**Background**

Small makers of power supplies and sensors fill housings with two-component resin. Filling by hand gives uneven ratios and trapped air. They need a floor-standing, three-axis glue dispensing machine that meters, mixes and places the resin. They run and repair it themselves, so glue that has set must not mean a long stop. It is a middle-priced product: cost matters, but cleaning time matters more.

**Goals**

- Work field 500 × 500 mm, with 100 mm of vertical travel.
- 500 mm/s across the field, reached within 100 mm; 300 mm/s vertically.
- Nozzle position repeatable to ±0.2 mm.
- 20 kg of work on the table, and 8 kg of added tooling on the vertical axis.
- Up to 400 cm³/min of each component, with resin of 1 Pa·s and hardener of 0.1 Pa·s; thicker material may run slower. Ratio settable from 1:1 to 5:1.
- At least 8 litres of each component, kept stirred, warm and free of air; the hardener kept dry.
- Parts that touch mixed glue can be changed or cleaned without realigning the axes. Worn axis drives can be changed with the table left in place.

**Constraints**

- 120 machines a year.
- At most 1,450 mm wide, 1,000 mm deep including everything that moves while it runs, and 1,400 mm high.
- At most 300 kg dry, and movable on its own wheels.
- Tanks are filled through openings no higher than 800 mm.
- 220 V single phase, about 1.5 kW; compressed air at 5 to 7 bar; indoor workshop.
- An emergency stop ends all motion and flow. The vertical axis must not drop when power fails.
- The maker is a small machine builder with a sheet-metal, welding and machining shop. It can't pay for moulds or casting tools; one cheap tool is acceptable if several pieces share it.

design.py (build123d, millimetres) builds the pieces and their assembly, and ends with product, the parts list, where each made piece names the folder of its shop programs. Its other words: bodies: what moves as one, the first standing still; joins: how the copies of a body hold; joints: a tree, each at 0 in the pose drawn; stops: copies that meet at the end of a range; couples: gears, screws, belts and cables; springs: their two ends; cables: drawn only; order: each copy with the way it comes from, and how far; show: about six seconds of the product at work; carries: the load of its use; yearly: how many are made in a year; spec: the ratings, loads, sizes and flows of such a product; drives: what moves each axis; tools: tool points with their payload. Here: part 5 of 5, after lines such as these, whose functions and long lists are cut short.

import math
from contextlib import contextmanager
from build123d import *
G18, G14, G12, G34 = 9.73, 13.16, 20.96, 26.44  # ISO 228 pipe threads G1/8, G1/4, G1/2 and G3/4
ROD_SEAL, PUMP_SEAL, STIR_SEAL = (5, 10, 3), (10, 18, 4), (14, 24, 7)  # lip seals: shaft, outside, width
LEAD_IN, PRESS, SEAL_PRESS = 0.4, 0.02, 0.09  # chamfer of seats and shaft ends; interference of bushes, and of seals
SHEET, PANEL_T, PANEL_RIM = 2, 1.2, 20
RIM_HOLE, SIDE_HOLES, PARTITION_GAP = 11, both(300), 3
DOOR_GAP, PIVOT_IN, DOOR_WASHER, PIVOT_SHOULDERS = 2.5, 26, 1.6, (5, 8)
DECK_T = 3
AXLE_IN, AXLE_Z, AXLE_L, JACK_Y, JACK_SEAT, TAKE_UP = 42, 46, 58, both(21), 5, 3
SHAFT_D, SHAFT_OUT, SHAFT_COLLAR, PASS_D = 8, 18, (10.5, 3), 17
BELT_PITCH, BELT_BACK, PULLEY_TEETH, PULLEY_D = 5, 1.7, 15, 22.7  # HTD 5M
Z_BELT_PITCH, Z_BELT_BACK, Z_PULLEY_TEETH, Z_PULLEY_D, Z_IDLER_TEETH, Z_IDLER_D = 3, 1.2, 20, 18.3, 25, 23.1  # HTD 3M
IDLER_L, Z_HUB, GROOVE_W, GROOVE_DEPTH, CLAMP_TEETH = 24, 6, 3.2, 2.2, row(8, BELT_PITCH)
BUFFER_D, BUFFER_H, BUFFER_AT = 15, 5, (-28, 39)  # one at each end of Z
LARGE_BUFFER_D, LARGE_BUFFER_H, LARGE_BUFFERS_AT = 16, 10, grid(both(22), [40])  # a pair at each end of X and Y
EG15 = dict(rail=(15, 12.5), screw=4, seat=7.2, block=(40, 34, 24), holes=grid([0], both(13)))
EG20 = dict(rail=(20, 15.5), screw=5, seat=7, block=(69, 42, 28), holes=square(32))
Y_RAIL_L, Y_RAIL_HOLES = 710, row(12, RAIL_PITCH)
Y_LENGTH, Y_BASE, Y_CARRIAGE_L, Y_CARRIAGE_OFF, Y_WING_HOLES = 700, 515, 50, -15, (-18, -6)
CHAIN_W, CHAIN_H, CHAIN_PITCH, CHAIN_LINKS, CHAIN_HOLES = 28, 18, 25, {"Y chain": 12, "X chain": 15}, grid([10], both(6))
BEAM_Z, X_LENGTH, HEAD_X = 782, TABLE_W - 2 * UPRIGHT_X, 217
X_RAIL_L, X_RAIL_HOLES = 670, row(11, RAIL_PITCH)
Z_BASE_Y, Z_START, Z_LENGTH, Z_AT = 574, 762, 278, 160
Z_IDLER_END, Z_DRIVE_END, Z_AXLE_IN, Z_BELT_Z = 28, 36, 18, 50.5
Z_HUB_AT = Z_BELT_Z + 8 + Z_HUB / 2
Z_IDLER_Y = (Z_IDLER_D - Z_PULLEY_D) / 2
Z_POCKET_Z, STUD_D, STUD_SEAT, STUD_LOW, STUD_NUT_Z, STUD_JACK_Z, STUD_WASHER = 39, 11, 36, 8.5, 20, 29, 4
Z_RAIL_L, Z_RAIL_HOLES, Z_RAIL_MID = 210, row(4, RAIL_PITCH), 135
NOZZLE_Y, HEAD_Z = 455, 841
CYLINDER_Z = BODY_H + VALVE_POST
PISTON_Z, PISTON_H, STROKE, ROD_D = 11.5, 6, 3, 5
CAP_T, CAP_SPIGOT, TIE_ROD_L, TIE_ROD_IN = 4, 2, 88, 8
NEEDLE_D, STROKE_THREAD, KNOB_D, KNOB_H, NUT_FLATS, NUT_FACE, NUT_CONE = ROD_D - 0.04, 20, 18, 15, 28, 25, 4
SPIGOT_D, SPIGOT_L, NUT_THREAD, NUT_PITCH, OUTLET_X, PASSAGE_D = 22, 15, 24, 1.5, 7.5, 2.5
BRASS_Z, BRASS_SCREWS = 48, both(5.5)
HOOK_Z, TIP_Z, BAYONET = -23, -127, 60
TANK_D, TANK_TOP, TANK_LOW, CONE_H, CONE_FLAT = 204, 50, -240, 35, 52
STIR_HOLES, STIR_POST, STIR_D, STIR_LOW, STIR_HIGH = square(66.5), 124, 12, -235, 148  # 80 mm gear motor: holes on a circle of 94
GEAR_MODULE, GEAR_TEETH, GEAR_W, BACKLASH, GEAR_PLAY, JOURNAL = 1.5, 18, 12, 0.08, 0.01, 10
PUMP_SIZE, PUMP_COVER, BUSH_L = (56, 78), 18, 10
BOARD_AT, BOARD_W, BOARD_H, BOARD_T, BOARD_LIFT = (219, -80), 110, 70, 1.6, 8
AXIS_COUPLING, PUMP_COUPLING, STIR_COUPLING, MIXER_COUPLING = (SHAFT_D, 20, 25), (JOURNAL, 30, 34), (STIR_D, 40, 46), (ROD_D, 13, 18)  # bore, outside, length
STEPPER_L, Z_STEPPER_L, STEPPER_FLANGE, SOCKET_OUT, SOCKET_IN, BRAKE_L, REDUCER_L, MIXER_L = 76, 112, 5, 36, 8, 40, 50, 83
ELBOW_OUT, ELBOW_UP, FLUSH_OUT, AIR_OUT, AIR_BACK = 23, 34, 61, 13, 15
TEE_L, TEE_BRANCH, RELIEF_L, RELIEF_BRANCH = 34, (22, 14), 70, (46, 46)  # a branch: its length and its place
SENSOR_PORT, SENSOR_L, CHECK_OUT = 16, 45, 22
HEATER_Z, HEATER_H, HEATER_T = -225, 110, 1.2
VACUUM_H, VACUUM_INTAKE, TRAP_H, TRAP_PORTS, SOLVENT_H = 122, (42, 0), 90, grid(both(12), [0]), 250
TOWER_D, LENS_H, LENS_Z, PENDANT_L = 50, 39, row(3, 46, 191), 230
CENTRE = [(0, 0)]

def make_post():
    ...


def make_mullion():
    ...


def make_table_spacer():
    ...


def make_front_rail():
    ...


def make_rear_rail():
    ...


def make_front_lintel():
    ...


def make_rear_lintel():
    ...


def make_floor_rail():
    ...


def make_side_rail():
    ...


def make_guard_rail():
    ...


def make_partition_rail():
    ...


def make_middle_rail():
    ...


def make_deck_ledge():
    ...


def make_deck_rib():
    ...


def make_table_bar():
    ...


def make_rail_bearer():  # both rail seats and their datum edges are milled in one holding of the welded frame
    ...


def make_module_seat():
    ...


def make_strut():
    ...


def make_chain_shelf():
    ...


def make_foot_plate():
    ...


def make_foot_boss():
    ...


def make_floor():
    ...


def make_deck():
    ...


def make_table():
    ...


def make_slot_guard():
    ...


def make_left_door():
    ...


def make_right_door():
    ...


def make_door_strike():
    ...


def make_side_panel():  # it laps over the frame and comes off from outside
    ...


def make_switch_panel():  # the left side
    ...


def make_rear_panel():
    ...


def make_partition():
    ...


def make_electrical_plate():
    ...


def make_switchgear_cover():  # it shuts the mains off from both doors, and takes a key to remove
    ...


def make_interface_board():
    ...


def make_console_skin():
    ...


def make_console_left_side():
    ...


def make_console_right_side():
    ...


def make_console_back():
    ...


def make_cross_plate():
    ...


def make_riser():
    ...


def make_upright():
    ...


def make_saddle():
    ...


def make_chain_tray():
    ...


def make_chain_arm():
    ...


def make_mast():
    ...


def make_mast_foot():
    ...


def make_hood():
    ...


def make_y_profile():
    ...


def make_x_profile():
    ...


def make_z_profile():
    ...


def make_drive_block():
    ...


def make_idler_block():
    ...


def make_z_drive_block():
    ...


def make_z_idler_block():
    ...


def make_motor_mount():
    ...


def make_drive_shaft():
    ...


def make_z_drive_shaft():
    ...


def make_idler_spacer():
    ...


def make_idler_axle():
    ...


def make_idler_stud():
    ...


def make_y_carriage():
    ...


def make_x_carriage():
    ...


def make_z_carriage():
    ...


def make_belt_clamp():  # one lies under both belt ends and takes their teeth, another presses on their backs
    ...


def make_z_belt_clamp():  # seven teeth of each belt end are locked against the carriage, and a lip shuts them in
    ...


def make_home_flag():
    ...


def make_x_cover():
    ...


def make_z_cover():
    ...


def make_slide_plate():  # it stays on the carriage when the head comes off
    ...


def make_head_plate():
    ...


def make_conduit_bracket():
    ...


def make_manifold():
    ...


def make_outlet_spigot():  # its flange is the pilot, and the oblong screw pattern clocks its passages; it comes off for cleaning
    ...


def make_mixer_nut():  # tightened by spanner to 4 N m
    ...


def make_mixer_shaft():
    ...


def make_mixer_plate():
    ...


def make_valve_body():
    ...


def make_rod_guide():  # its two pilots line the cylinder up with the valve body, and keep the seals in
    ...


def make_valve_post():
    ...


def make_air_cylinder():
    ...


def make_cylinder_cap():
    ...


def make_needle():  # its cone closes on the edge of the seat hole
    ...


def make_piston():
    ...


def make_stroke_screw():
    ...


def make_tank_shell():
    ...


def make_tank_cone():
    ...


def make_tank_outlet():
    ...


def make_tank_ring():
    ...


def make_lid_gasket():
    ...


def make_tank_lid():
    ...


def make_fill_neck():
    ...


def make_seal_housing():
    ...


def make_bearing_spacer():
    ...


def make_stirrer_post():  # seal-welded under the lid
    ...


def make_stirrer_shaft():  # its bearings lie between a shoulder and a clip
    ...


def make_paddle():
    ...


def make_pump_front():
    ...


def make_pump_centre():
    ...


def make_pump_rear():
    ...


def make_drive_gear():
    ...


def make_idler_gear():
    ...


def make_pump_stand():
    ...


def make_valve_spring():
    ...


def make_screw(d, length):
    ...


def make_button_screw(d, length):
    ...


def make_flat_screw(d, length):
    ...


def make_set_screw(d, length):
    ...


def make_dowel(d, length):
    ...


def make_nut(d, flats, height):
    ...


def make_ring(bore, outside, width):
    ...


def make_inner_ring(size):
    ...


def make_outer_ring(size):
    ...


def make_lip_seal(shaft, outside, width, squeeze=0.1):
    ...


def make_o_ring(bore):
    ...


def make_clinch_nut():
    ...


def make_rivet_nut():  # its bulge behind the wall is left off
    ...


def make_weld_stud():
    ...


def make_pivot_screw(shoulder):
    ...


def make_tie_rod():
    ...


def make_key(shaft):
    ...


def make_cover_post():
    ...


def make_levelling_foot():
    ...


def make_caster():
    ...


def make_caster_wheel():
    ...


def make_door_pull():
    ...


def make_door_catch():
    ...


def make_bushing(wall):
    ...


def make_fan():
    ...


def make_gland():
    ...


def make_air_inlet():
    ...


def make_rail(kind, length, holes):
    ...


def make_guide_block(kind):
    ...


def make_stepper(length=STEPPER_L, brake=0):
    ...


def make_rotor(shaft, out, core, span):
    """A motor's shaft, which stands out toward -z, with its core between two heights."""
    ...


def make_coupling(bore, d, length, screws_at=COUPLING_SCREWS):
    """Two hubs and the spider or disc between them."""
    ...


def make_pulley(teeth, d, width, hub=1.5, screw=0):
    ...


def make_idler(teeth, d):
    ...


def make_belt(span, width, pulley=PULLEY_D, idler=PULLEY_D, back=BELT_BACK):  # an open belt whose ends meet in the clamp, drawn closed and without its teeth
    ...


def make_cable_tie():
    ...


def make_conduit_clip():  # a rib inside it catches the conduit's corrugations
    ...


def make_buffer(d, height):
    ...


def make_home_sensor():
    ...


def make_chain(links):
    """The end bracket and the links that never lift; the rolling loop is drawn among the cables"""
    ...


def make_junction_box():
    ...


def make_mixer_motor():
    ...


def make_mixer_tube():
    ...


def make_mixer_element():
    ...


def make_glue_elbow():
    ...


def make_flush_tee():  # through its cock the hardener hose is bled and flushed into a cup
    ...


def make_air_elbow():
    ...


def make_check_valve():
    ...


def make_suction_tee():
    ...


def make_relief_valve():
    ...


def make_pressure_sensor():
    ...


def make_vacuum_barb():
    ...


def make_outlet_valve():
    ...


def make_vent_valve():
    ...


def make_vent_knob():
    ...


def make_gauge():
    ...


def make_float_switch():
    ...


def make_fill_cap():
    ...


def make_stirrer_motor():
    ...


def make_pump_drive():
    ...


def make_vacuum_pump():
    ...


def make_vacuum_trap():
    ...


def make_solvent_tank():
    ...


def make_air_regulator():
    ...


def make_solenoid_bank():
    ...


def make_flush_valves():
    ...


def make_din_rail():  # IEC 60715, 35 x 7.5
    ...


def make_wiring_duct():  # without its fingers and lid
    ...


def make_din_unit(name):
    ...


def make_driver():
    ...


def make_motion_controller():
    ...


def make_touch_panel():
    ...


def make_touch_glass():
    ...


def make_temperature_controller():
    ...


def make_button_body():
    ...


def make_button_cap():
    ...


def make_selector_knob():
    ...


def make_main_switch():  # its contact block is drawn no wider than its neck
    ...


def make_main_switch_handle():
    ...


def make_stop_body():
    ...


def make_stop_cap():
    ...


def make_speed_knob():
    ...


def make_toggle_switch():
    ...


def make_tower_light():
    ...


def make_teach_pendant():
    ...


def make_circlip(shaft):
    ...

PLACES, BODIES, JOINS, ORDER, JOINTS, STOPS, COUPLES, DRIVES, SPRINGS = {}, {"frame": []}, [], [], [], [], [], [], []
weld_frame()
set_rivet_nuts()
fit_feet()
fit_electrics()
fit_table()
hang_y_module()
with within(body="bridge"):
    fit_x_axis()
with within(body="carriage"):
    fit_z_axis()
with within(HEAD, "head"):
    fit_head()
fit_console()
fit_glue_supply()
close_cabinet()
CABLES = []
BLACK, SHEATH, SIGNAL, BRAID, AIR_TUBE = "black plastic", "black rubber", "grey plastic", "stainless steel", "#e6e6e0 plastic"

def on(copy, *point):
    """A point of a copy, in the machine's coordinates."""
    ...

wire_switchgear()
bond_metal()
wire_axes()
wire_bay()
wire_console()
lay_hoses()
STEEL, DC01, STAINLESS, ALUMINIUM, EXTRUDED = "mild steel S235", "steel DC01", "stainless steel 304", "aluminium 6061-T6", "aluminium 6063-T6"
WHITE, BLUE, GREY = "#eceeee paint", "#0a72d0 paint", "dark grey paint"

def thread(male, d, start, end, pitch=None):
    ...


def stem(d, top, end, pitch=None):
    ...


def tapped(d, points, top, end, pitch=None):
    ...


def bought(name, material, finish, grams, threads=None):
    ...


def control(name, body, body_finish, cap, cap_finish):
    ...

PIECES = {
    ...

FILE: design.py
    "Flush tee": bought("hose tee G1/8 with flushing cock", "brass", "brass", 75, stem(G18, 0, -6)),
    "Air elbow": bought("push-in swivel elbow M5 for 4 mm air tube", "PBT", BLACK, 4, stem(5, 0, -3.5)),
    "Check valve": bought("non-return elbow M5 for 4 mm PTFE tube, 40 bar", STAINLESS, "stainless steel", 14, stem(5, 0, -4)),
    "Suction tee": bought("hose tee G1/4", STAINLESS, "stainless steel", 40, stem(G14, 0, -8)),
    "Relief valve": bought("in-line relief valve G1/4 with gauge port, set to 25 bar", STAINLESS, "stainless steel", 140,
                           [*stem(G14, 0, -8), thread(False, G18, *[(x, 0, RELIEF_BRANCH[1]) for x in (SENSOR_PORT, SENSOR_PORT - 7)])]),
    "Pressure sensor": bought("pressure sensor G1/8, 40 bar, 24 V, 4 to 20 mA", STAINLESS, "stainless steel", 60, stem(G18, 0, -6)),
    "Vacuum barb": bought("ball cock G1/4 with hose barb and clips", STAINLESS, "stainless steel", 70, stem(G14, 0, -8)),
    "Outlet valve": bought("ball valve G1/4 with strainer", STAINLESS, "stainless steel", 140, stem(G14, 0, -10)),
    "Vent valve": bought("three-way vent valve G1/4 with 50 kPa relief", "brass", "nickel", 90, stem(G14, 0, -8)),
    "Vent knob": bought("three-way vent valve G1/4 with 50 kPa relief", "ABS", "#c8405a plastic", 3),
    "Vacuum gauge": bought("vacuum gauge 50 mm G1/4", STAINLESS, "stainless steel", 110, stem(G14, 0, -8)),
    "Float switch": bought("level switch G1/2, 24 V", STAINLESS, "stainless steel", 95, stem(G12, 0, -8)),
    "Fill cap": bought("filler plug G3/4 with bonded seal", STAINLESS, "stainless steel", 170, stem(G34, 0, -14)),
    "Tank heater": bought("silicone heating mat 220 V 300 W with thermocouple, thermostat and thermal fuse", "silicone", "#b8482c rubber", 130),
    "Stirrer motor": bought("induction gear motor 80 mm, 220 V 60 W, 50:1, with tacho and thermal protector", "aluminium", "#6c7276 paint", 2500),
    "Stirrer motor shaft": bought("induction gear motor 80 mm, 220 V 60 W, 50:1, with tacho and thermal protector", "steel", "steel", 200),
    "Pump drive": bought("stepper motor 57 mm, 2 N m, 3 A, with planetary gearbox 5:1", "steel", "black paint", 1700),
    "Pump drive shaft": bought("stepper motor 57 mm, 2 N m, 3 A, with planetary gearbox 5:1", "steel", "steel", 180),
    "Vacuum pump": bought("diaphragm vacuum pump 220 V 120 W with thermal protector", "aluminium", GREY, 3500, tapped(G14, [VACUUM_INTAKE], VACUUM_H, VACUUM_H - 12)),
    "Vacuum trap": bought("liquid trap with float, G1/4, two hose barbs", "PC", "clear", 90, stem(G14, 0, -8)),
    "Solvent tank": bought("pressure pot 2 litres, 7 bar, with regulator set to 3 bar and safety valve", STAINLESS, "stainless steel", 2400),
    "Air regulator": bought("filter regulator with gauge, 10 bar", "aluminium", "light grey paint", 300),
    "Blanket regulator": bought("low-pressure regulator with dryer, set to 0.3 bar", "aluminium", "light grey paint", 300),
    "Solenoid bank": bought("two 5/2 spring-return solenoid valves 24 V 3 W on a manifold", "aluminium", "aluminium", 380),
    "Flush valves": bought("two 2/2 solenoid valves 24 V 3 W for solvent and air, normally shut, with non-returns to one outlet", STAINLESS, "stainless steel", 480),
    "DIN rail": bought("DIN rail 35 x 7.5", "steel", "zinc steel", 200),
    "Wiring duct": bought("slotted wiring duct 34 x 40", "PVC", "grey plastic", 130),
    **control("main switch 220 V 20 A, 2 poles, lockable, shrouded", "Main switch", "yellow plastic", "Main switch handle", "red plastic"),
    "Breaker": bought("circuit breaker, 2 poles, C10, 230 V", "PA6 V0", "white plastic", 220),
    "Fuse block": bought("three fuse terminals 250 V with time-lag fuses of 0.63 A, 0.63 A and 1 A", "PA6 V0", "grey plastic", 60),
    "Contactor": bought("contactor 12 A with mirror contact, coil 24 V", "PA6 V0", "grey plastic", 350),
    "Safety relay": bought("two-channel safety relay 24 V with monitored manual reset, four contacts", "PA6 V0", "yellow plastic", 280),
    "Drive supply": bought("power supply 220 V to 48 V 10 A", "PC V0", "light grey plastic", 1500),
    "Logic supply": bought("power supply 220 V to 24 V 5 A", "PC V0", "light grey plastic", 600),
    "PLC": bought("PLC 24 V, 16 inputs, 16 outputs, 2 pulse outputs, 2 analogue inputs", "PC V0", "dark grey plastic", 400),
    "Relay block": bought("five solid-state relays 220 V 5 A", "PA6 V0", BLACK, 350),
    "Terminal strip": bought("terminal blocks 2.5 mm2 with earth terminal", "PA6 V0", "grey plastic", 150),
    "Stepper driver": bought("stepper driver 48 V 4.2 A with brake output", "aluminium", "black paint", 280),
    "Mixer driver": bought("DC motor driver 48 V 10 A with soft start, current limit and stall trip", "aluminium", "black paint", 250),
    "Speed controller": bought("speed controller for an induction motor 220 V 60 W, with run capacitor and isolated inputs", "PC V0", "light grey plastic", 220),
    "Motion controller": bought("three-axis motion controller 24 V", "steel", GREY, 500),
    "Touch panel": bought("bar-type touch panel 24 V 6 W", "ABS", "#303234 plastic", 480),
    "Touch glass": bought("bar-type touch panel 24 V 6 W", "glass", "#666c72 plastic", 25),
    "Temperature controller": bought("temperature controller 48 x 48, 24 V", "ABS", BLACK, 110),
    **control("selector switch 22 mm", "Selector", "chrome", "Selector knob", BLACK),
    **control("push button 22 mm, black", "Purge button", "chrome", "Purge cap", BLACK),
    **control("push button 22 mm, metal", "Start button", "chrome", "Start cap", "aluminium"),
    **control("reset push button 22 mm, metal", "Reset button", "chrome", "Reset cap", "aluminium"),
    **control("emergency stop button 22 mm, two break contacts", "Stop button", "#f0a818 plastic", "Stop cap", "#e0381c plastic"),
    "Panel nut": bought("panel nut M22 x 1", "brass", "nickel", 8, tapped(22, CENTRE, 0, 5, 1)),
    "Speed knob": bought("potentiometer 10k with knob", "ABS", BLACK, 12, stem(8, 0, -8, 1)),
    "Toggle switch": bought("toggle switch 24 V, M8 bush", "brass", "chrome", 8, stem(8, 0, -8, 1)),
    "Tower light": bought("tower light 50 mm with buzzer, LED 24 V 4 W", "ABS", "#dcdcd8 plastic", 330, stem(22, 0, -14, 1)),
    **{f"{colour} lens": bought("tower light 50 mm with buzzer, LED 24 V 4 W", "PC", f"{tint} plastic", 14) for colour, tint in (("Green", "#0c8c50"), ("Amber", "#ec8c14"), ("Red", "#cc1c28"))},
    "Teach pendant": bought("teach pendant 24 V", "ABS", "#e4e6ea plastic", 450),
}
PIECES["Needle"]["threads"] = stem(4, CYLINDER_Z + PISTON_Z + PISTON_H - 0.5, CYLINDER_Z + PISTON_Z + 1.5)
PIECES["Piston"]["threads"] = tapped(4, CENTRE, 0, PISTON_H)
PIECES["Stroke screw"]["threads"] = stem(8, STROKE_THREAD, 0, 1)
PIECES["Cylinder cap"]["threads"] = tapped(8, CENTRE, CAP_T, -CAP_SPIGOT, 1)
PIECES["Outlet spigot"]["threads"] = stem(NUT_THREAD, 0, 4 - SPIGOT_L, NUT_PITCH)
PIECES["Mixer nut"]["threads"] = tapped(NUT_THREAD, CENTRE, -3, -14, NUT_PITCH)
STANDARDS = {"Screw": "ISO4762", "Button screw": "ISO7380", "Flat screw": "ISO10642", "Set screw": "ISO4026", "Dowel": "ISO2338"}
for piece in PLACES:
    kind, _, size = piece.rpartition(" ")
    if kind in STANDARDS:
        PIECES[piece] = {"bought": f"{STANDARDS[kind]} {size}", **({"finish": "blackened steel"} if kind == "Button screw" else {"material": STAINLESS, "finish": "stainless steel"})}


def copies(piece, shape):
    return [place * shape for place in PLACES[piece]]


if __name__ == "__main__":
    assembly = Compound(children=[
        *copies("Post", make_post()),  # Post
        *copies("Mullion", make_mullion()),  # Mullion
        *copies("Table spacer", make_table_spacer()),  # Table spacer
        *copies("Front rail", make_front_rail()),  # Front rail
        *copies("Rear rail", make_rear_rail()),  # Rear rail
        *copies("Front lintel", make_front_lintel()),  # Front lintel
        *copies("Rear lintel", make_rear_lintel()),  # Rear lintel
        *copies("Floor rail", make_floor_rail()),  # Floor rail
        *copies("Side rail", make_side_rail()),  # Side rail
        *copies("Guard rail", make_guard_rail()),  # Guard rail
        *copies("Partition rail", make_partition_rail()),  # Partition rail
        *copies("Middle rail", make_middle_rail()),  # Middle rail
        *copies("Deck ledge", make_deck_ledge()),  # Deck ledge
        *copies("Deck rib", make_deck_rib()),  # Deck rib
        *copies("Table bar", make_table_bar()),  # Table bar
        *copies("Rail bearer", make_rail_bearer()),  # Rail bearer
        *copies("Strut", make_strut()),  # Strut
        *copies("Chain shelf", make_chain_shelf()),  # Chain shelf
        *copies("Foot plate", make_foot_plate()),  # Foot plate
        *copies("Foot boss", make_foot_boss()),  # Foot boss
        *copies("Floor", make_floor()),  # Floor
        *copies("Deck", make_deck()),  # Deck
        *copies("Left door", make_left_door()),  # Left door
        *copies("Right door", make_right_door()),  # Right door
        *copies("Door strike", make_door_strike()),  # Door strike
        *copies("Side panel", make_side_panel()),  # Side panel
        *copies("Switch panel", make_switch_panel()),  # Switch panel
        *copies("Rear panel", make_rear_panel()),  # Rear panel
        *copies("Partition", make_partition()),  # Partition
        *copies("Console skin", make_console_skin()),  # Console skin
        *copies("Console left side", make_console_left_side()),  # Console left side
        *copies("Console right side", make_console_right_side()),  # Console right side
        *copies("Console back", make_console_back()),  # Console back
        *copies("Slot guard", make_slot_guard()),  # Slot guard
        *copies("Chain arm", make_chain_arm()),  # Chain arm
        *copies("Conduit bracket", make_conduit_bracket()),  # Conduit bracket
        *copies("Hood", make_hood()),  # Hood
        *copies("Electrical plate", make_electrical_plate()),  # Electrical plate
        *copies("Switchgear cover", make_switchgear_cover()),  # Switchgear cover
        *copies("Home flag", make_home_flag()),  # Home flag
        *copies("Interface board", make_interface_board()),  # Interface board
        *copies("Y profile", make_y_profile()),  # Y profile
        *copies("X profile", make_x_profile()),  # X profile
        *copies("Z profile", make_z_profile()),  # Z profile
        *copies("Saddle", make_saddle()),  # Saddle
        *copies("Chain tray", make_chain_tray()),  # Chain tray
        *copies("X cover", make_x_cover()),  # X cover
        *copies("Z cover", make_z_cover()),  # Z cover
        *copies("Module seat", make_module_seat()),  # Module seat
        *copies("Cross plate", make_cross_plate()),  # Cross plate
        *copies("Riser", make_riser()),  # Riser
        *copies("Upright", make_upright()),  # Upright
        *copies("Mast foot", make_mast_foot()),  # Mast foot
        *copies("Drive block", make_drive_block()),  # Drive block
        *copies("Idler block", make_idler_block()),  # Idler block
        *copies("Z idler block", make_z_idler_block()),  # Z idler block
        *copies("Motor mount", make_motor_mount()),  # Motor mount
        *copies("Y carriage", make_y_carriage()),  # Y carriage
        *copies("X carriage", make_x_carriage()),  # X carriage
        *copies("Z carriage", make_z_carriage()),  # Z carriage
        *copies("Belt clamp", make_belt_clamp()),  # Belt clamp
        *copies("Z belt clamp", make_z_belt_clamp()),  # Z belt clamp
        *copies("Slide plate", make_slide_plate()),  # Slide plate
        *copies("Head plate", make_head_plate()),  # Head plate
        *copies("Mixer plate", make_mixer_plate()),  # Mixer plate
        *copies("Air cylinder", make_air_cylinder()),  # Air cylinder
        *copies("Cylinder cap", make_cylinder_cap()),  # Cylinder cap
        *copies("Pump stand", make_pump_stand()),  # Pump stand
        *copies("Bearing spacer", make_bearing_spacer()),  # Bearing spacer
        *copies("Z drive block", make_z_drive_block()),  # Z drive block
        *copies("Table", make_table()),  # Table
        *copies("Mast", make_mast()),  # Mast
        *copies("Tank shell", make_tank_shell()),  # Tank shell
        *copies("Tank cone", make_tank_cone()),  # Tank cone
        *copies("Tank outlet", make_tank_outlet()),  # Tank outlet
        *copies("Tank ring", make_tank_ring()),  # Tank ring
        *copies("Tank lid", make_tank_lid()),  # Tank lid
        *copies("Fill neck", make_fill_neck()),  # Fill neck
        *copies("Seal housing", make_seal_housing()),  # Seal housing
        *copies("Stirrer post", make_stirrer_post()),  # Stirrer post
        *copies("Stirrer shaft", make_stirrer_shaft()),  # Stirrer shaft
        *copies("Paddle", make_paddle()),  # Paddle
        *copies("Drive shaft", make_drive_shaft()),  # Drive shaft
        *copies("Z drive shaft", make_z_drive_shaft()),  # Z drive shaft
        *copies("Idler axle", make_idler_axle()),  # Idler axle
        *copies("Idler stud", make_idler_stud()),  # Idler stud
        *copies("Manifold", make_manifold()),  # Manifold
        *copies("Outlet spigot", make_outlet_spigot()),  # Outlet spigot
        *copies("Mixer nut", make_mixer_nut()),  # Mixer nut
        *copies("Valve body", make_valve_body()),  # Valve body
        *copies("Valve post", make_valve_post()),  # Valve post
        *copies("Stroke screw", make_stroke_screw()),  # Stroke screw
        *copies("Pump front", make_pump_front()),  # Pump front
        *copies("Pump centre", make_pump_centre()),  # Pump centre
        *copies("Pump rear", make_pump_rear()),  # Pump rear
        *copies("Drive gear", make_drive_gear()),  # Drive gear
        *copies("Idler gear", make_idler_gear()),  # Idler gear
        *copies("Needle", make_needle()),  # Needle
        *copies("Mixer shaft", make_mixer_shaft()),  # Mixer shaft
        *copies("Idler spacer", make_idler_spacer()),  # Idler spacer
        *copies("Rod guide", make_rod_guide()),  # Rod guide
        *copies("Piston", make_piston()),  # Piston
        *copies("Valve spring", make_valve_spring()),  # Valve spring
        *copies("Lid gasket", make_lid_gasket()),  # Lid gasket
        *copies("Nut M8", make_nut(8, 13, 6.8)),  # Nut M8
        *copies("Nut M5", make_nut(5, 8, 4.7)),  # Nut M5
        *copies("Nut M4", make_nut(4, 7, 3.2)),  # Nut M4
        *copies("Tie rod", make_tie_rod()),  # Tie rod
        *copies("Thick washer", make_ring(8.4, 21, STUD_WASHER)),  # Thick washer
        *copies("Lock nut", make_nut(8, 13, 4)),  # Lock nut
        *copies("Foot nut", make_nut(16, 24, 8)),  # Foot nut
        *copies("Gland nut", make_nut(16, 24, 8)),  # Gland nut
        *copies("Clinch nut", make_clinch_nut()),  # Clinch nut
        *copies("Standoff", make_ring(3, 4.2, SHEET + BOARD_LIFT)),  # Standoff
        *copies("Nylon washer", make_ring(6.4, 12, DOOR_WASHER)),  # Nylon washer
        *copies("Circlip", make_circlip(SHAFT_D)),  # Circlip
        *copies("Stirrer clip", make_circlip(STIR_D)),  # Stirrer clip
        *copies("Pump key", make_key(JOURNAL)),  # Pump key
        *copies("Stirrer key", make_key(STIR_D)),  # Stirrer key
        *copies("Mains gland", make_gland()),  # Mains gland
        *copies("O-ring 4", make_o_ring(4)),  # O-ring 4
        *copies("O-ring 6", make_o_ring(6)),  # O-ring 6
        *copies("O-ring 17", make_o_ring(17)),  # O-ring 17
        *copies("O-ring 19", make_o_ring(19)),  # O-ring 19
        *copies("O-ring 21", make_o_ring(21)),  # O-ring 21
        *copies("Bearing 685 inner", make_inner_ring("685")),  # Bearing 685 inner
        *copies("Bearing 685 outer", make_outer_ring("685")),  # Bearing 685 outer
        *copies("Bearing 688 inner", make_inner_ring("688")),  # Bearing 688 inner
        *copies("Bearing 688 outer", make_outer_ring("688")),  # Bearing 688 outer
        *copies("Bearing 698 inner", make_inner_ring("698")),  # Bearing 698 inner
        *copies("Bearing 698 outer", make_outer_ring("698")),  # Bearing 698 outer
        *copies("Bearing 608 inner", make_inner_ring("608")),  # Bearing 608 inner
        *copies("Bearing 608 outer", make_outer_ring("608")),  # Bearing 608 outer
        *copies("Bearing 6001 inner", make_inner_ring("6001")),  # Bearing 6001 inner
        *copies("Bearing 6001 outer", make_outer_ring("6001")),  # Bearing 6001 outer
        *copies("Pivot screw", make_pivot_screw(PIVOT_SHOULDERS[0])),  # Pivot screw
        *copies("Long pivot screw", make_pivot_screw(PIVOT_SHOULDERS[1])),  # Long pivot screw
        *copies("Rivet nut", make_rivet_nut()),  # Rivet nut
        *copies("Toothed washer", make_ring(5.3, 10, 0.6)),  # Toothed washer

        *copies("Spring pin", make_ring(1.2, 2.08, 8)),  # Spring pin
        *copies("Weld stud", make_weld_stud()),  # Weld stud
        *copies("Sealing nut", make_nut(8, 13, 4)),  # Sealing nut
        *copies("Packing shim", make_ring(5.3, 15, PARTITION_GAP)),  # Packing shim
        *copies("Cover post", make_cover_post()),  # Cover post
        *copies("Earth lug", make_ring(5.3, 10, 1)),  # Earth lug
        *copies("Levelling foot", make_levelling_foot()),  # Levelling foot
        *copies("Caster", make_caster()),  # Caster
        *copies("Caster wheel", make_caster_wheel()),  # Caster wheel
        *copies("Door pull", make_door_pull()),  # Door pull
        *copies("Door catch", make_door_catch()),  # Door catch
        *copies("Panel grommet", make_bushing(PANEL_T)),  # Panel grommet
        *copies("Deck grommet", make_bushing(DECK_T)),  # Deck grommet
        *copies("Fan", make_fan()),  # Fan
        *copies("Air inlet", make_air_inlet()),  # Air inlet
        *copies("Y rail", make_rail(EG20, Y_RAIL_L, Y_RAIL_HOLES)),  # Y rail
        *copies("Guide block 20", make_guide_block(EG20)),  # Guide block 20
        *copies("X rail", make_rail(EG15, X_RAIL_L, X_RAIL_HOLES)),  # X rail
        *copies("Z rail", make_rail(EG15, Z_RAIL_L, Z_RAIL_HOLES)),  # Z rail
        *copies("Guide block 15", make_guide_block(EG15)),  # Guide block 15
        *copies("Stepper", make_stepper()),  # Stepper
        *copies("Stepper rotor", make_rotor(SHAFT_D, 21, 32, (12, 62))),  # Stepper rotor
        *copies("Brake stepper", make_stepper(Z_STEPPER_L, BRAKE_L)),  # Brake stepper
        *copies("Brake stepper rotor", make_rotor(SHAFT_D, 21, 32, (12, 62))),  # Brake stepper rotor
        *copies("Axis coupling", make_coupling(*AXIS_COUPLING)),  # Axis coupling
        *copies("Pump coupling", make_coupling(*PUMP_COUPLING)),  # Pump coupling
        *copies("Stirrer coupling", make_coupling(*STIR_COUPLING)),  # Stirrer coupling
        *copies("Mixer coupling", make_coupling(*MIXER_COUPLING, BRASS_SCREWS)),  # Mixer coupling
        *copies("Y pulley", make_pulley(PULLEY_TEETH, PULLEY_D, 20)),  # Y pulley
        *copies("X pulley", make_pulley(PULLEY_TEETH, PULLEY_D, 15)),  # X pulley
        *copies("Z pulley", make_pulley(Z_PULLEY_TEETH, Z_PULLEY_D, 15, Z_HUB, Z_BELT_Z - Z_HUB_AT)),  # Z pulley
        *copies("Idler", make_idler(PULLEY_TEETH, PULLEY_D)),  # Idler
        *copies("Z idler", make_idler(Z_IDLER_TEETH, Z_IDLER_D)),  # Z idler
        *copies("Y belt", make_belt((2 * AXLE_IN - Y_LENGTH, 0), 20)),  # Y belt
        *copies("X belt", make_belt((2 * AXLE_IN - X_LENGTH, 0), 15)),  # X belt
        *copies("Z belt", make_belt((2 * Z_AXLE_IN - Z_LENGTH, Z_IDLER_Y), 15, Z_PULLEY_D, Z_IDLER_D, Z_BELT_BACK)),  # Z belt
        *copies("Buffer", make_buffer(BUFFER_D, BUFFER_H)),  # Buffer
        *copies("Large buffer", make_buffer(LARGE_BUFFER_D, LARGE_BUFFER_H)),  # Large buffer
        *copies("Home sensor", make_home_sensor()),  # Home sensor
        *copies("Y chain", make_chain(CHAIN_LINKS["Y chain"])),  # Y chain
        *copies("X chain", make_chain(CHAIN_LINKS["X chain"])),  # X chain
        *copies("Chain end", make_chain(1)),  # Chain end
        *copies("Junction box", make_junction_box()),  # Junction box
        *copies("Cable tie", make_cable_tie()),  # Cable tie
        *copies("Conduit clip", make_conduit_clip()),  # Conduit clip
        *copies("Mixer motor", make_mixer_motor()),  # Mixer motor
        *copies("Mixer rotor", make_rotor(ROD_D, 17, 30, (10, 60))),  # Mixer rotor
        *copies("Mixer tube", make_mixer_tube()),  # Mixer tube
        *copies("Mixer element", make_mixer_element()),  # Mixer element
        *copies("Rod seal", make_lip_seal(*ROD_SEAL)),  # Rod seal
        *copies("Mixer seal", make_lip_seal(*ROD_SEAL, 0.04)),  # Mixer seal
        *copies("Pump seal", make_lip_seal(*PUMP_SEAL)),  # Pump seal
        *copies("Stirrer seal", make_lip_seal(*STIR_SEAL)),  # Stirrer seal
        *copies("Pump bush", make_ring(JOURNAL, JOURNAL + 2 + PRESS, BUSH_L)),  # Pump bush
        *copies("Glue elbow", make_glue_elbow()),  # Glue elbow
        *copies("Flush tee", make_flush_tee()),  # Flush tee
        *copies("Air elbow", make_air_elbow()),  # Air elbow
        *copies("Check valve", make_check_valve()),  # Check valve
        *copies("Suction tee", make_suction_tee()),  # Suction tee
        *copies("Relief valve", make_relief_valve()),  # Relief valve
        *copies("Pressure sensor", make_pressure_sensor()),  # Pressure sensor
        *copies("Vacuum barb", make_vacuum_barb()),  # Vacuum barb
        *copies("Outlet valve", make_outlet_valve()),  # Outlet valve
        *copies("Vent valve", make_vent_valve()),  # Vent valve
        *copies("Vent knob", make_vent_knob()),  # Vent knob
        *copies("Vacuum gauge", make_gauge()),  # Vacuum gauge
        *copies("Float switch", make_float_switch()),  # Float switch
        *copies("Fill cap", make_fill_cap()),  # Fill cap
        *copies("Tank heater", make_ring(TANK_D, TANK_D + 2 * HEATER_T, HEATER_H)),  # Tank heater
        *copies("Stirrer motor", make_stirrer_motor()),  # Stirrer motor
        *copies("Stirrer motor shaft", make_rotor(STIR_D, 32, 40, (10, 24))),  # Stirrer motor shaft
        *copies("Pump drive", make_pump_drive()),  # Pump drive
        *copies("Pump drive shaft", make_rotor(JOURNAL, 26, 40, (15, 30))),  # Pump drive shaft
        *copies("Vacuum pump", make_vacuum_pump()),  # Vacuum pump
        *copies("Vacuum trap", make_vacuum_trap()),  # Vacuum trap
        *copies("Solvent tank", make_solvent_tank()),  # Solvent tank
        *copies("Air regulator", make_air_regulator()),  # Air regulator
        *copies("Blanket regulator", make_air_regulator()),  # Blanket regulator
        *copies("Solenoid bank", make_solenoid_bank()),  # Solenoid bank
        *copies("Flush valves", make_flush_valves()),  # Flush valves
        *copies("DIN rail", make_din_rail()),  # DIN rail
        *copies("Wiring duct", make_wiring_duct()),  # Wiring duct
        *copies("Main switch", make_main_switch()),  # Main switch
        *copies("Main switch handle", make_main_switch_handle()),  # Main switch handle
        *copies("Breaker", make_din_unit("Breaker")),  # Breaker
        *copies("Fuse block", make_din_unit("Fuse block")),  # Fuse block
        *copies("Contactor", make_din_unit("Contactor")),  # Contactor
        *copies("Safety relay", make_din_unit("Safety relay")),  # Safety relay
        *copies("Drive supply", make_din_unit("Drive supply")),  # Drive supply
        *copies("Logic supply", make_din_unit("Logic supply")),  # Logic supply
        *copies("PLC", make_din_unit("PLC")),  # PLC
        *copies("Relay block", make_din_unit("Relay block")),  # Relay block
        *copies("Terminal strip", make_din_unit("Terminal strip")),  # Terminal strip
        *copies("Stepper driver", make_driver()),  # Stepper driver
        *copies("Mixer driver", make_driver()),  # Mixer driver
        *copies("Speed controller", make_driver()),  # Speed controller
        *copies("Motion controller", make_motion_controller()),  # Motion controller
        *copies("Touch panel", make_touch_panel()),  # Touch panel
        *copies("Touch glass", make_touch_glass()),  # Touch glass
        *copies("Temperature controller", make_temperature_controller()),  # Temperature controller
        *copies("Selector", make_button_body()),  # Selector
        *copies("Selector knob", make_selector_knob()),  # Selector knob
        *copies("Purge button", make_button_body()),  # Purge button
        *copies("Purge cap", make_button_cap()),  # Purge cap
        *copies("Start button", make_button_body()),  # Start button
        *copies("Start cap", make_button_cap()),  # Start cap
        *copies("Reset button", make_button_body()),  # Reset button
        *copies("Reset cap", make_button_cap()),  # Reset cap
        *copies("Stop button", make_stop_body()),  # Stop button
        *copies("Stop cap", make_stop_cap()),  # Stop cap
        *copies("Panel nut", make_nut(22, 26, 5)),  # Panel nut
        *copies("Speed knob", make_speed_knob()),  # Speed knob
        *copies("Toggle switch", make_toggle_switch()),  # Toggle switch
        *copies("Tower light", make_tower_light()),  # Tower light
        *copies("Green lens", make_ring(TOWER_D - 4, TOWER_D, LENS_H)),  # Green lens
        *copies("Amber lens", make_ring(TOWER_D - 4, TOWER_D, LENS_H)),  # Amber lens
        *copies("Red lens", make_ring(TOWER_D - 4, TOWER_D, LENS_H)),  # Red lens
        *copies("Teach pendant", make_teach_pendant()),  # Teach pendant
        *copies("Screw M6x10", make_screw(6, 10)),  # Screw M6x10
        *copies("Screw M4x6", make_screw(4, 6)),  # Screw M4x6
        *copies("Screw M4x8", make_screw(4, 8)),  # Screw M4x8
        *copies("Screw M3x6", make_screw(3, 6)),  # Screw M3x6
        *copies("Screw M5x10", make_screw(5, 10)),  # Screw M5x10
        *copies("Screw M5x12", make_screw(5, 12)),  # Screw M5x12
        *copies("Screw M5x16", make_screw(5, 16)),  # Screw M5x16
        *copies("Screw M6x30", make_screw(6, 30)),  # Screw M6x30
        *copies("Button screw M6x20", make_button_screw(6, 20)),  # Button screw M6x20
        *copies("Screw M3x10", make_screw(3, 10)),  # Screw M3x10
        *copies("Screw M4x45", make_screw(4, 45)),  # Screw M4x45
        *copies("Button screw M4x12", make_button_screw(4, 12)),  # Button screw M4x12
        *copies("Set screw M4x5", make_set_screw(4, 5)),  # Set screw M4x5
        *copies("Screw M4x20", make_screw(4, 20)),  # Screw M4x20
        *copies("Screw M4x14", make_screw(4, 14)),  # Screw M4x14
        *copies("Set screw M4x6", make_set_screw(4, 6)),  # Set screw M4x6
        *copies("Flat screw M4x20", make_flat_screw(4, 20)),  # Flat screw M4x20
        *copies("Flat screw M6x20", make_flat_screw(6, 20)),  # Flat screw M6x20
        *copies("Screw M6x40", make_screw(6, 40)),  # Screw M6x40
        *copies("Screw M5x45", make_screw(5, 45)),  # Screw M5x45
        *copies("Screw M5x20", make_screw(5, 20)),  # Screw M5x20
        *copies("Dowel 4x12", make_dowel(4, 12)),  # Dowel 4x12
        *copies("Dowel 5x16", make_dowel(5, 16)),  # Dowel 5x16
        *copies("Screw M6x45", make_screw(6, 45)),  # Screw M6x45
        *copies("Button screw M4x10", make_button_screw(4, 10)),  # Button screw M4x10
        *copies("Screw M4x16", make_screw(4, 16)),  # Screw M4x16
        *copies("Set screw M5x6", make_set_screw(5, 6)),  # Set screw M5x6
        *copies("Screw M4x25", make_screw(4, 25)),  # Screw M4x25
        *copies("Screw M4x10", make_screw(4, 10)),  # Screw M4x10
        *copies("Screw M5x18", make_screw(5, 18)),  # Screw M5x18
        *copies("Screw M4x12", make_screw(4, 12)),  # Screw M4x12
        *copies("Set screw M3x4", make_set_screw(3, 4)),  # Set screw M3x4
        *copies("Button screw M4x8", make_button_screw(4, 8)),  # Button screw M4x8
        *copies("Dowel 5x40", make_dowel(5, 40)),  # Dowel 5x40
        *copies("Screw M5x60", make_screw(5, 60)),  # Screw M5x60
        *copies("Screw M5x40", make_screw(5, 40)),  # Screw M5x40
        *copies("Screw M6x65", make_screw(6, 65)),  # Screw M6x65
        *copies("Set screw M4x8", make_set_screw(4, 8)),  # Set screw M4x8
        *copies("Set screw M6x6", make_set_screw(6, 6)),  # Set screw M6x6
        *copies("Screw M6x16", make_screw(6, 16)),  # Screw M6x16
    ])

product = {
    "name": "Three-axis two-component glue dispensing machine",
    "yearly": 120,
    "pieces": PIECES,
    "bodies": BODIES,
    "joins": JOINS,
    "joints": sorted(JOINTS, key=lambda j: ["frame", "bridge", "carriage", "head"].index(j["on"])),
    "stops": STOPS,
    "couples": COUPLES,
    "drives": DRIVES,
    "springs": SPRINGS,
    "tools": [{"on": "Manifold-1", "at": [HEAD_X, NOZZLE_Y, HEAD_Z + TIP_Z], "payload_kg": 8}],
    "carries": [{"on": ["Table-1"], "newtons": 200}],
    # 220 V 10 A: cord, gland, main switch, breaker; from it the logic supply, and through the contactor the drive supply and the relay block.
    #   The relay block feeds two heaters (1.4 A each) and, each through its own fuse, the vacuum pump (0.8 A) and the speed controllers of the two stirrers (0.5 A each).
    #   Each speed controller takes a knob and a run switch on the console.
    #   The cord's earth has its own screw in the floor; straps bond doors, panels, console and tanks, and the earth terminal serves the plate, its cover and the mains motors.
    # 48 V 10 A, drive supply: five drivers of 4.2 A for the 3 A steppers (6 A from the rail). Y and the pumps are wired direct; X through the Y chain and the junction box; Z through both chains.
    #   The mixer driver chops it to 24 V, ramps the start, limits the motor (conduit) to 5.5 A, which is 3 A from the rail, and trips on a stall.
    # 24 V 5 A, logic supply, through the terminal strip: PLC, motion controller, safety relay, fan, console and interface board, 2.6 A in all.
    #   The board switches the Z brake (0.2 A, both chains, clamped by a Zener), the glue solenoid (0.13 A) and the pot and solvent solenoids (0.25 A), and takes the three home sensors.
    #   The PLC takes level switches, pressure sensors and buttons, and drives the tower light, the purge solenoid and the pump and mixer drivers. The pendant plugs into the motion controller.
    #   It stops both pumps and shuts the valves at 20 bar, before a relief valve spoils the ratio, and at 5 bar over the taught pressure, which keeps a blocked mixer tube under 8 bar.
    # The stop button's two contacts open the safety relay, which drops the contactor and the supply of all solenoids, and ends the programs of both controllers:
    #   the drives are dead, the brake grips, the valves shut. Releasing it starts nothing: that takes the reset button, then homing and the start button.
    # Black and grey cables have several cores; the 3 mm wires have one.
    "cables": CABLES,
    "order": ORDER,
    "show": [
        {"move": {"y": 330, "x": 40, "stirrer A": 180, "stirrer B": 180}, "seconds": 1},
        {"move": {"z": -70, "mixer": 720}, "seconds": 0.5},
        {"move": {"valve A": STROKE, "valve B": STROKE}, "light": True, "seconds": 0.2},
        *[{"move": {"x": x, "y": y, "mixer": 720 + 1440 * k, "pump A": 540 * k, "pump B": 180 * k, "stirrer A": 180 + 140 * k, "stirrer B": 180 + 140 * k}, "seconds": 0.8, "steady": True}
          for k, (x, y) in enumerate([(380, 330), (380, 100), (40, 100), (40, 330)], 1)],
        {"move": {"valve A": 0, "valve B": 0}, "seconds": 0.2},
        {"move": {"z": 0}, "seconds": 0.4},
        {"move": {"x": 0, "y": 0}, "seconds": 1},
    ],
    "spec": {
        "grams": 240000,
        "volts": 220,
        "watts": 1500,
        "hot": {"Tank heater-1": 70, "Tank heater-2": 70},
        "flows": [{"of": fluid, "bar": 25, "in": list(on(elbow, 0, ELBOW_UP - 2, ELBOW_OUT)), "out": [HEAD_X, NOZZLE_Y, HEAD_Z + TIP_Z + 4],
                   "open": {valve: STROKE}, "shut": {valve: 0}, "bore": 2} for fluid, elbow, valve in (("epoxy resin", "Glue elbow-1", "valve A"), ("hardener", "Flush tee-1", "valve B"))],
    },
}
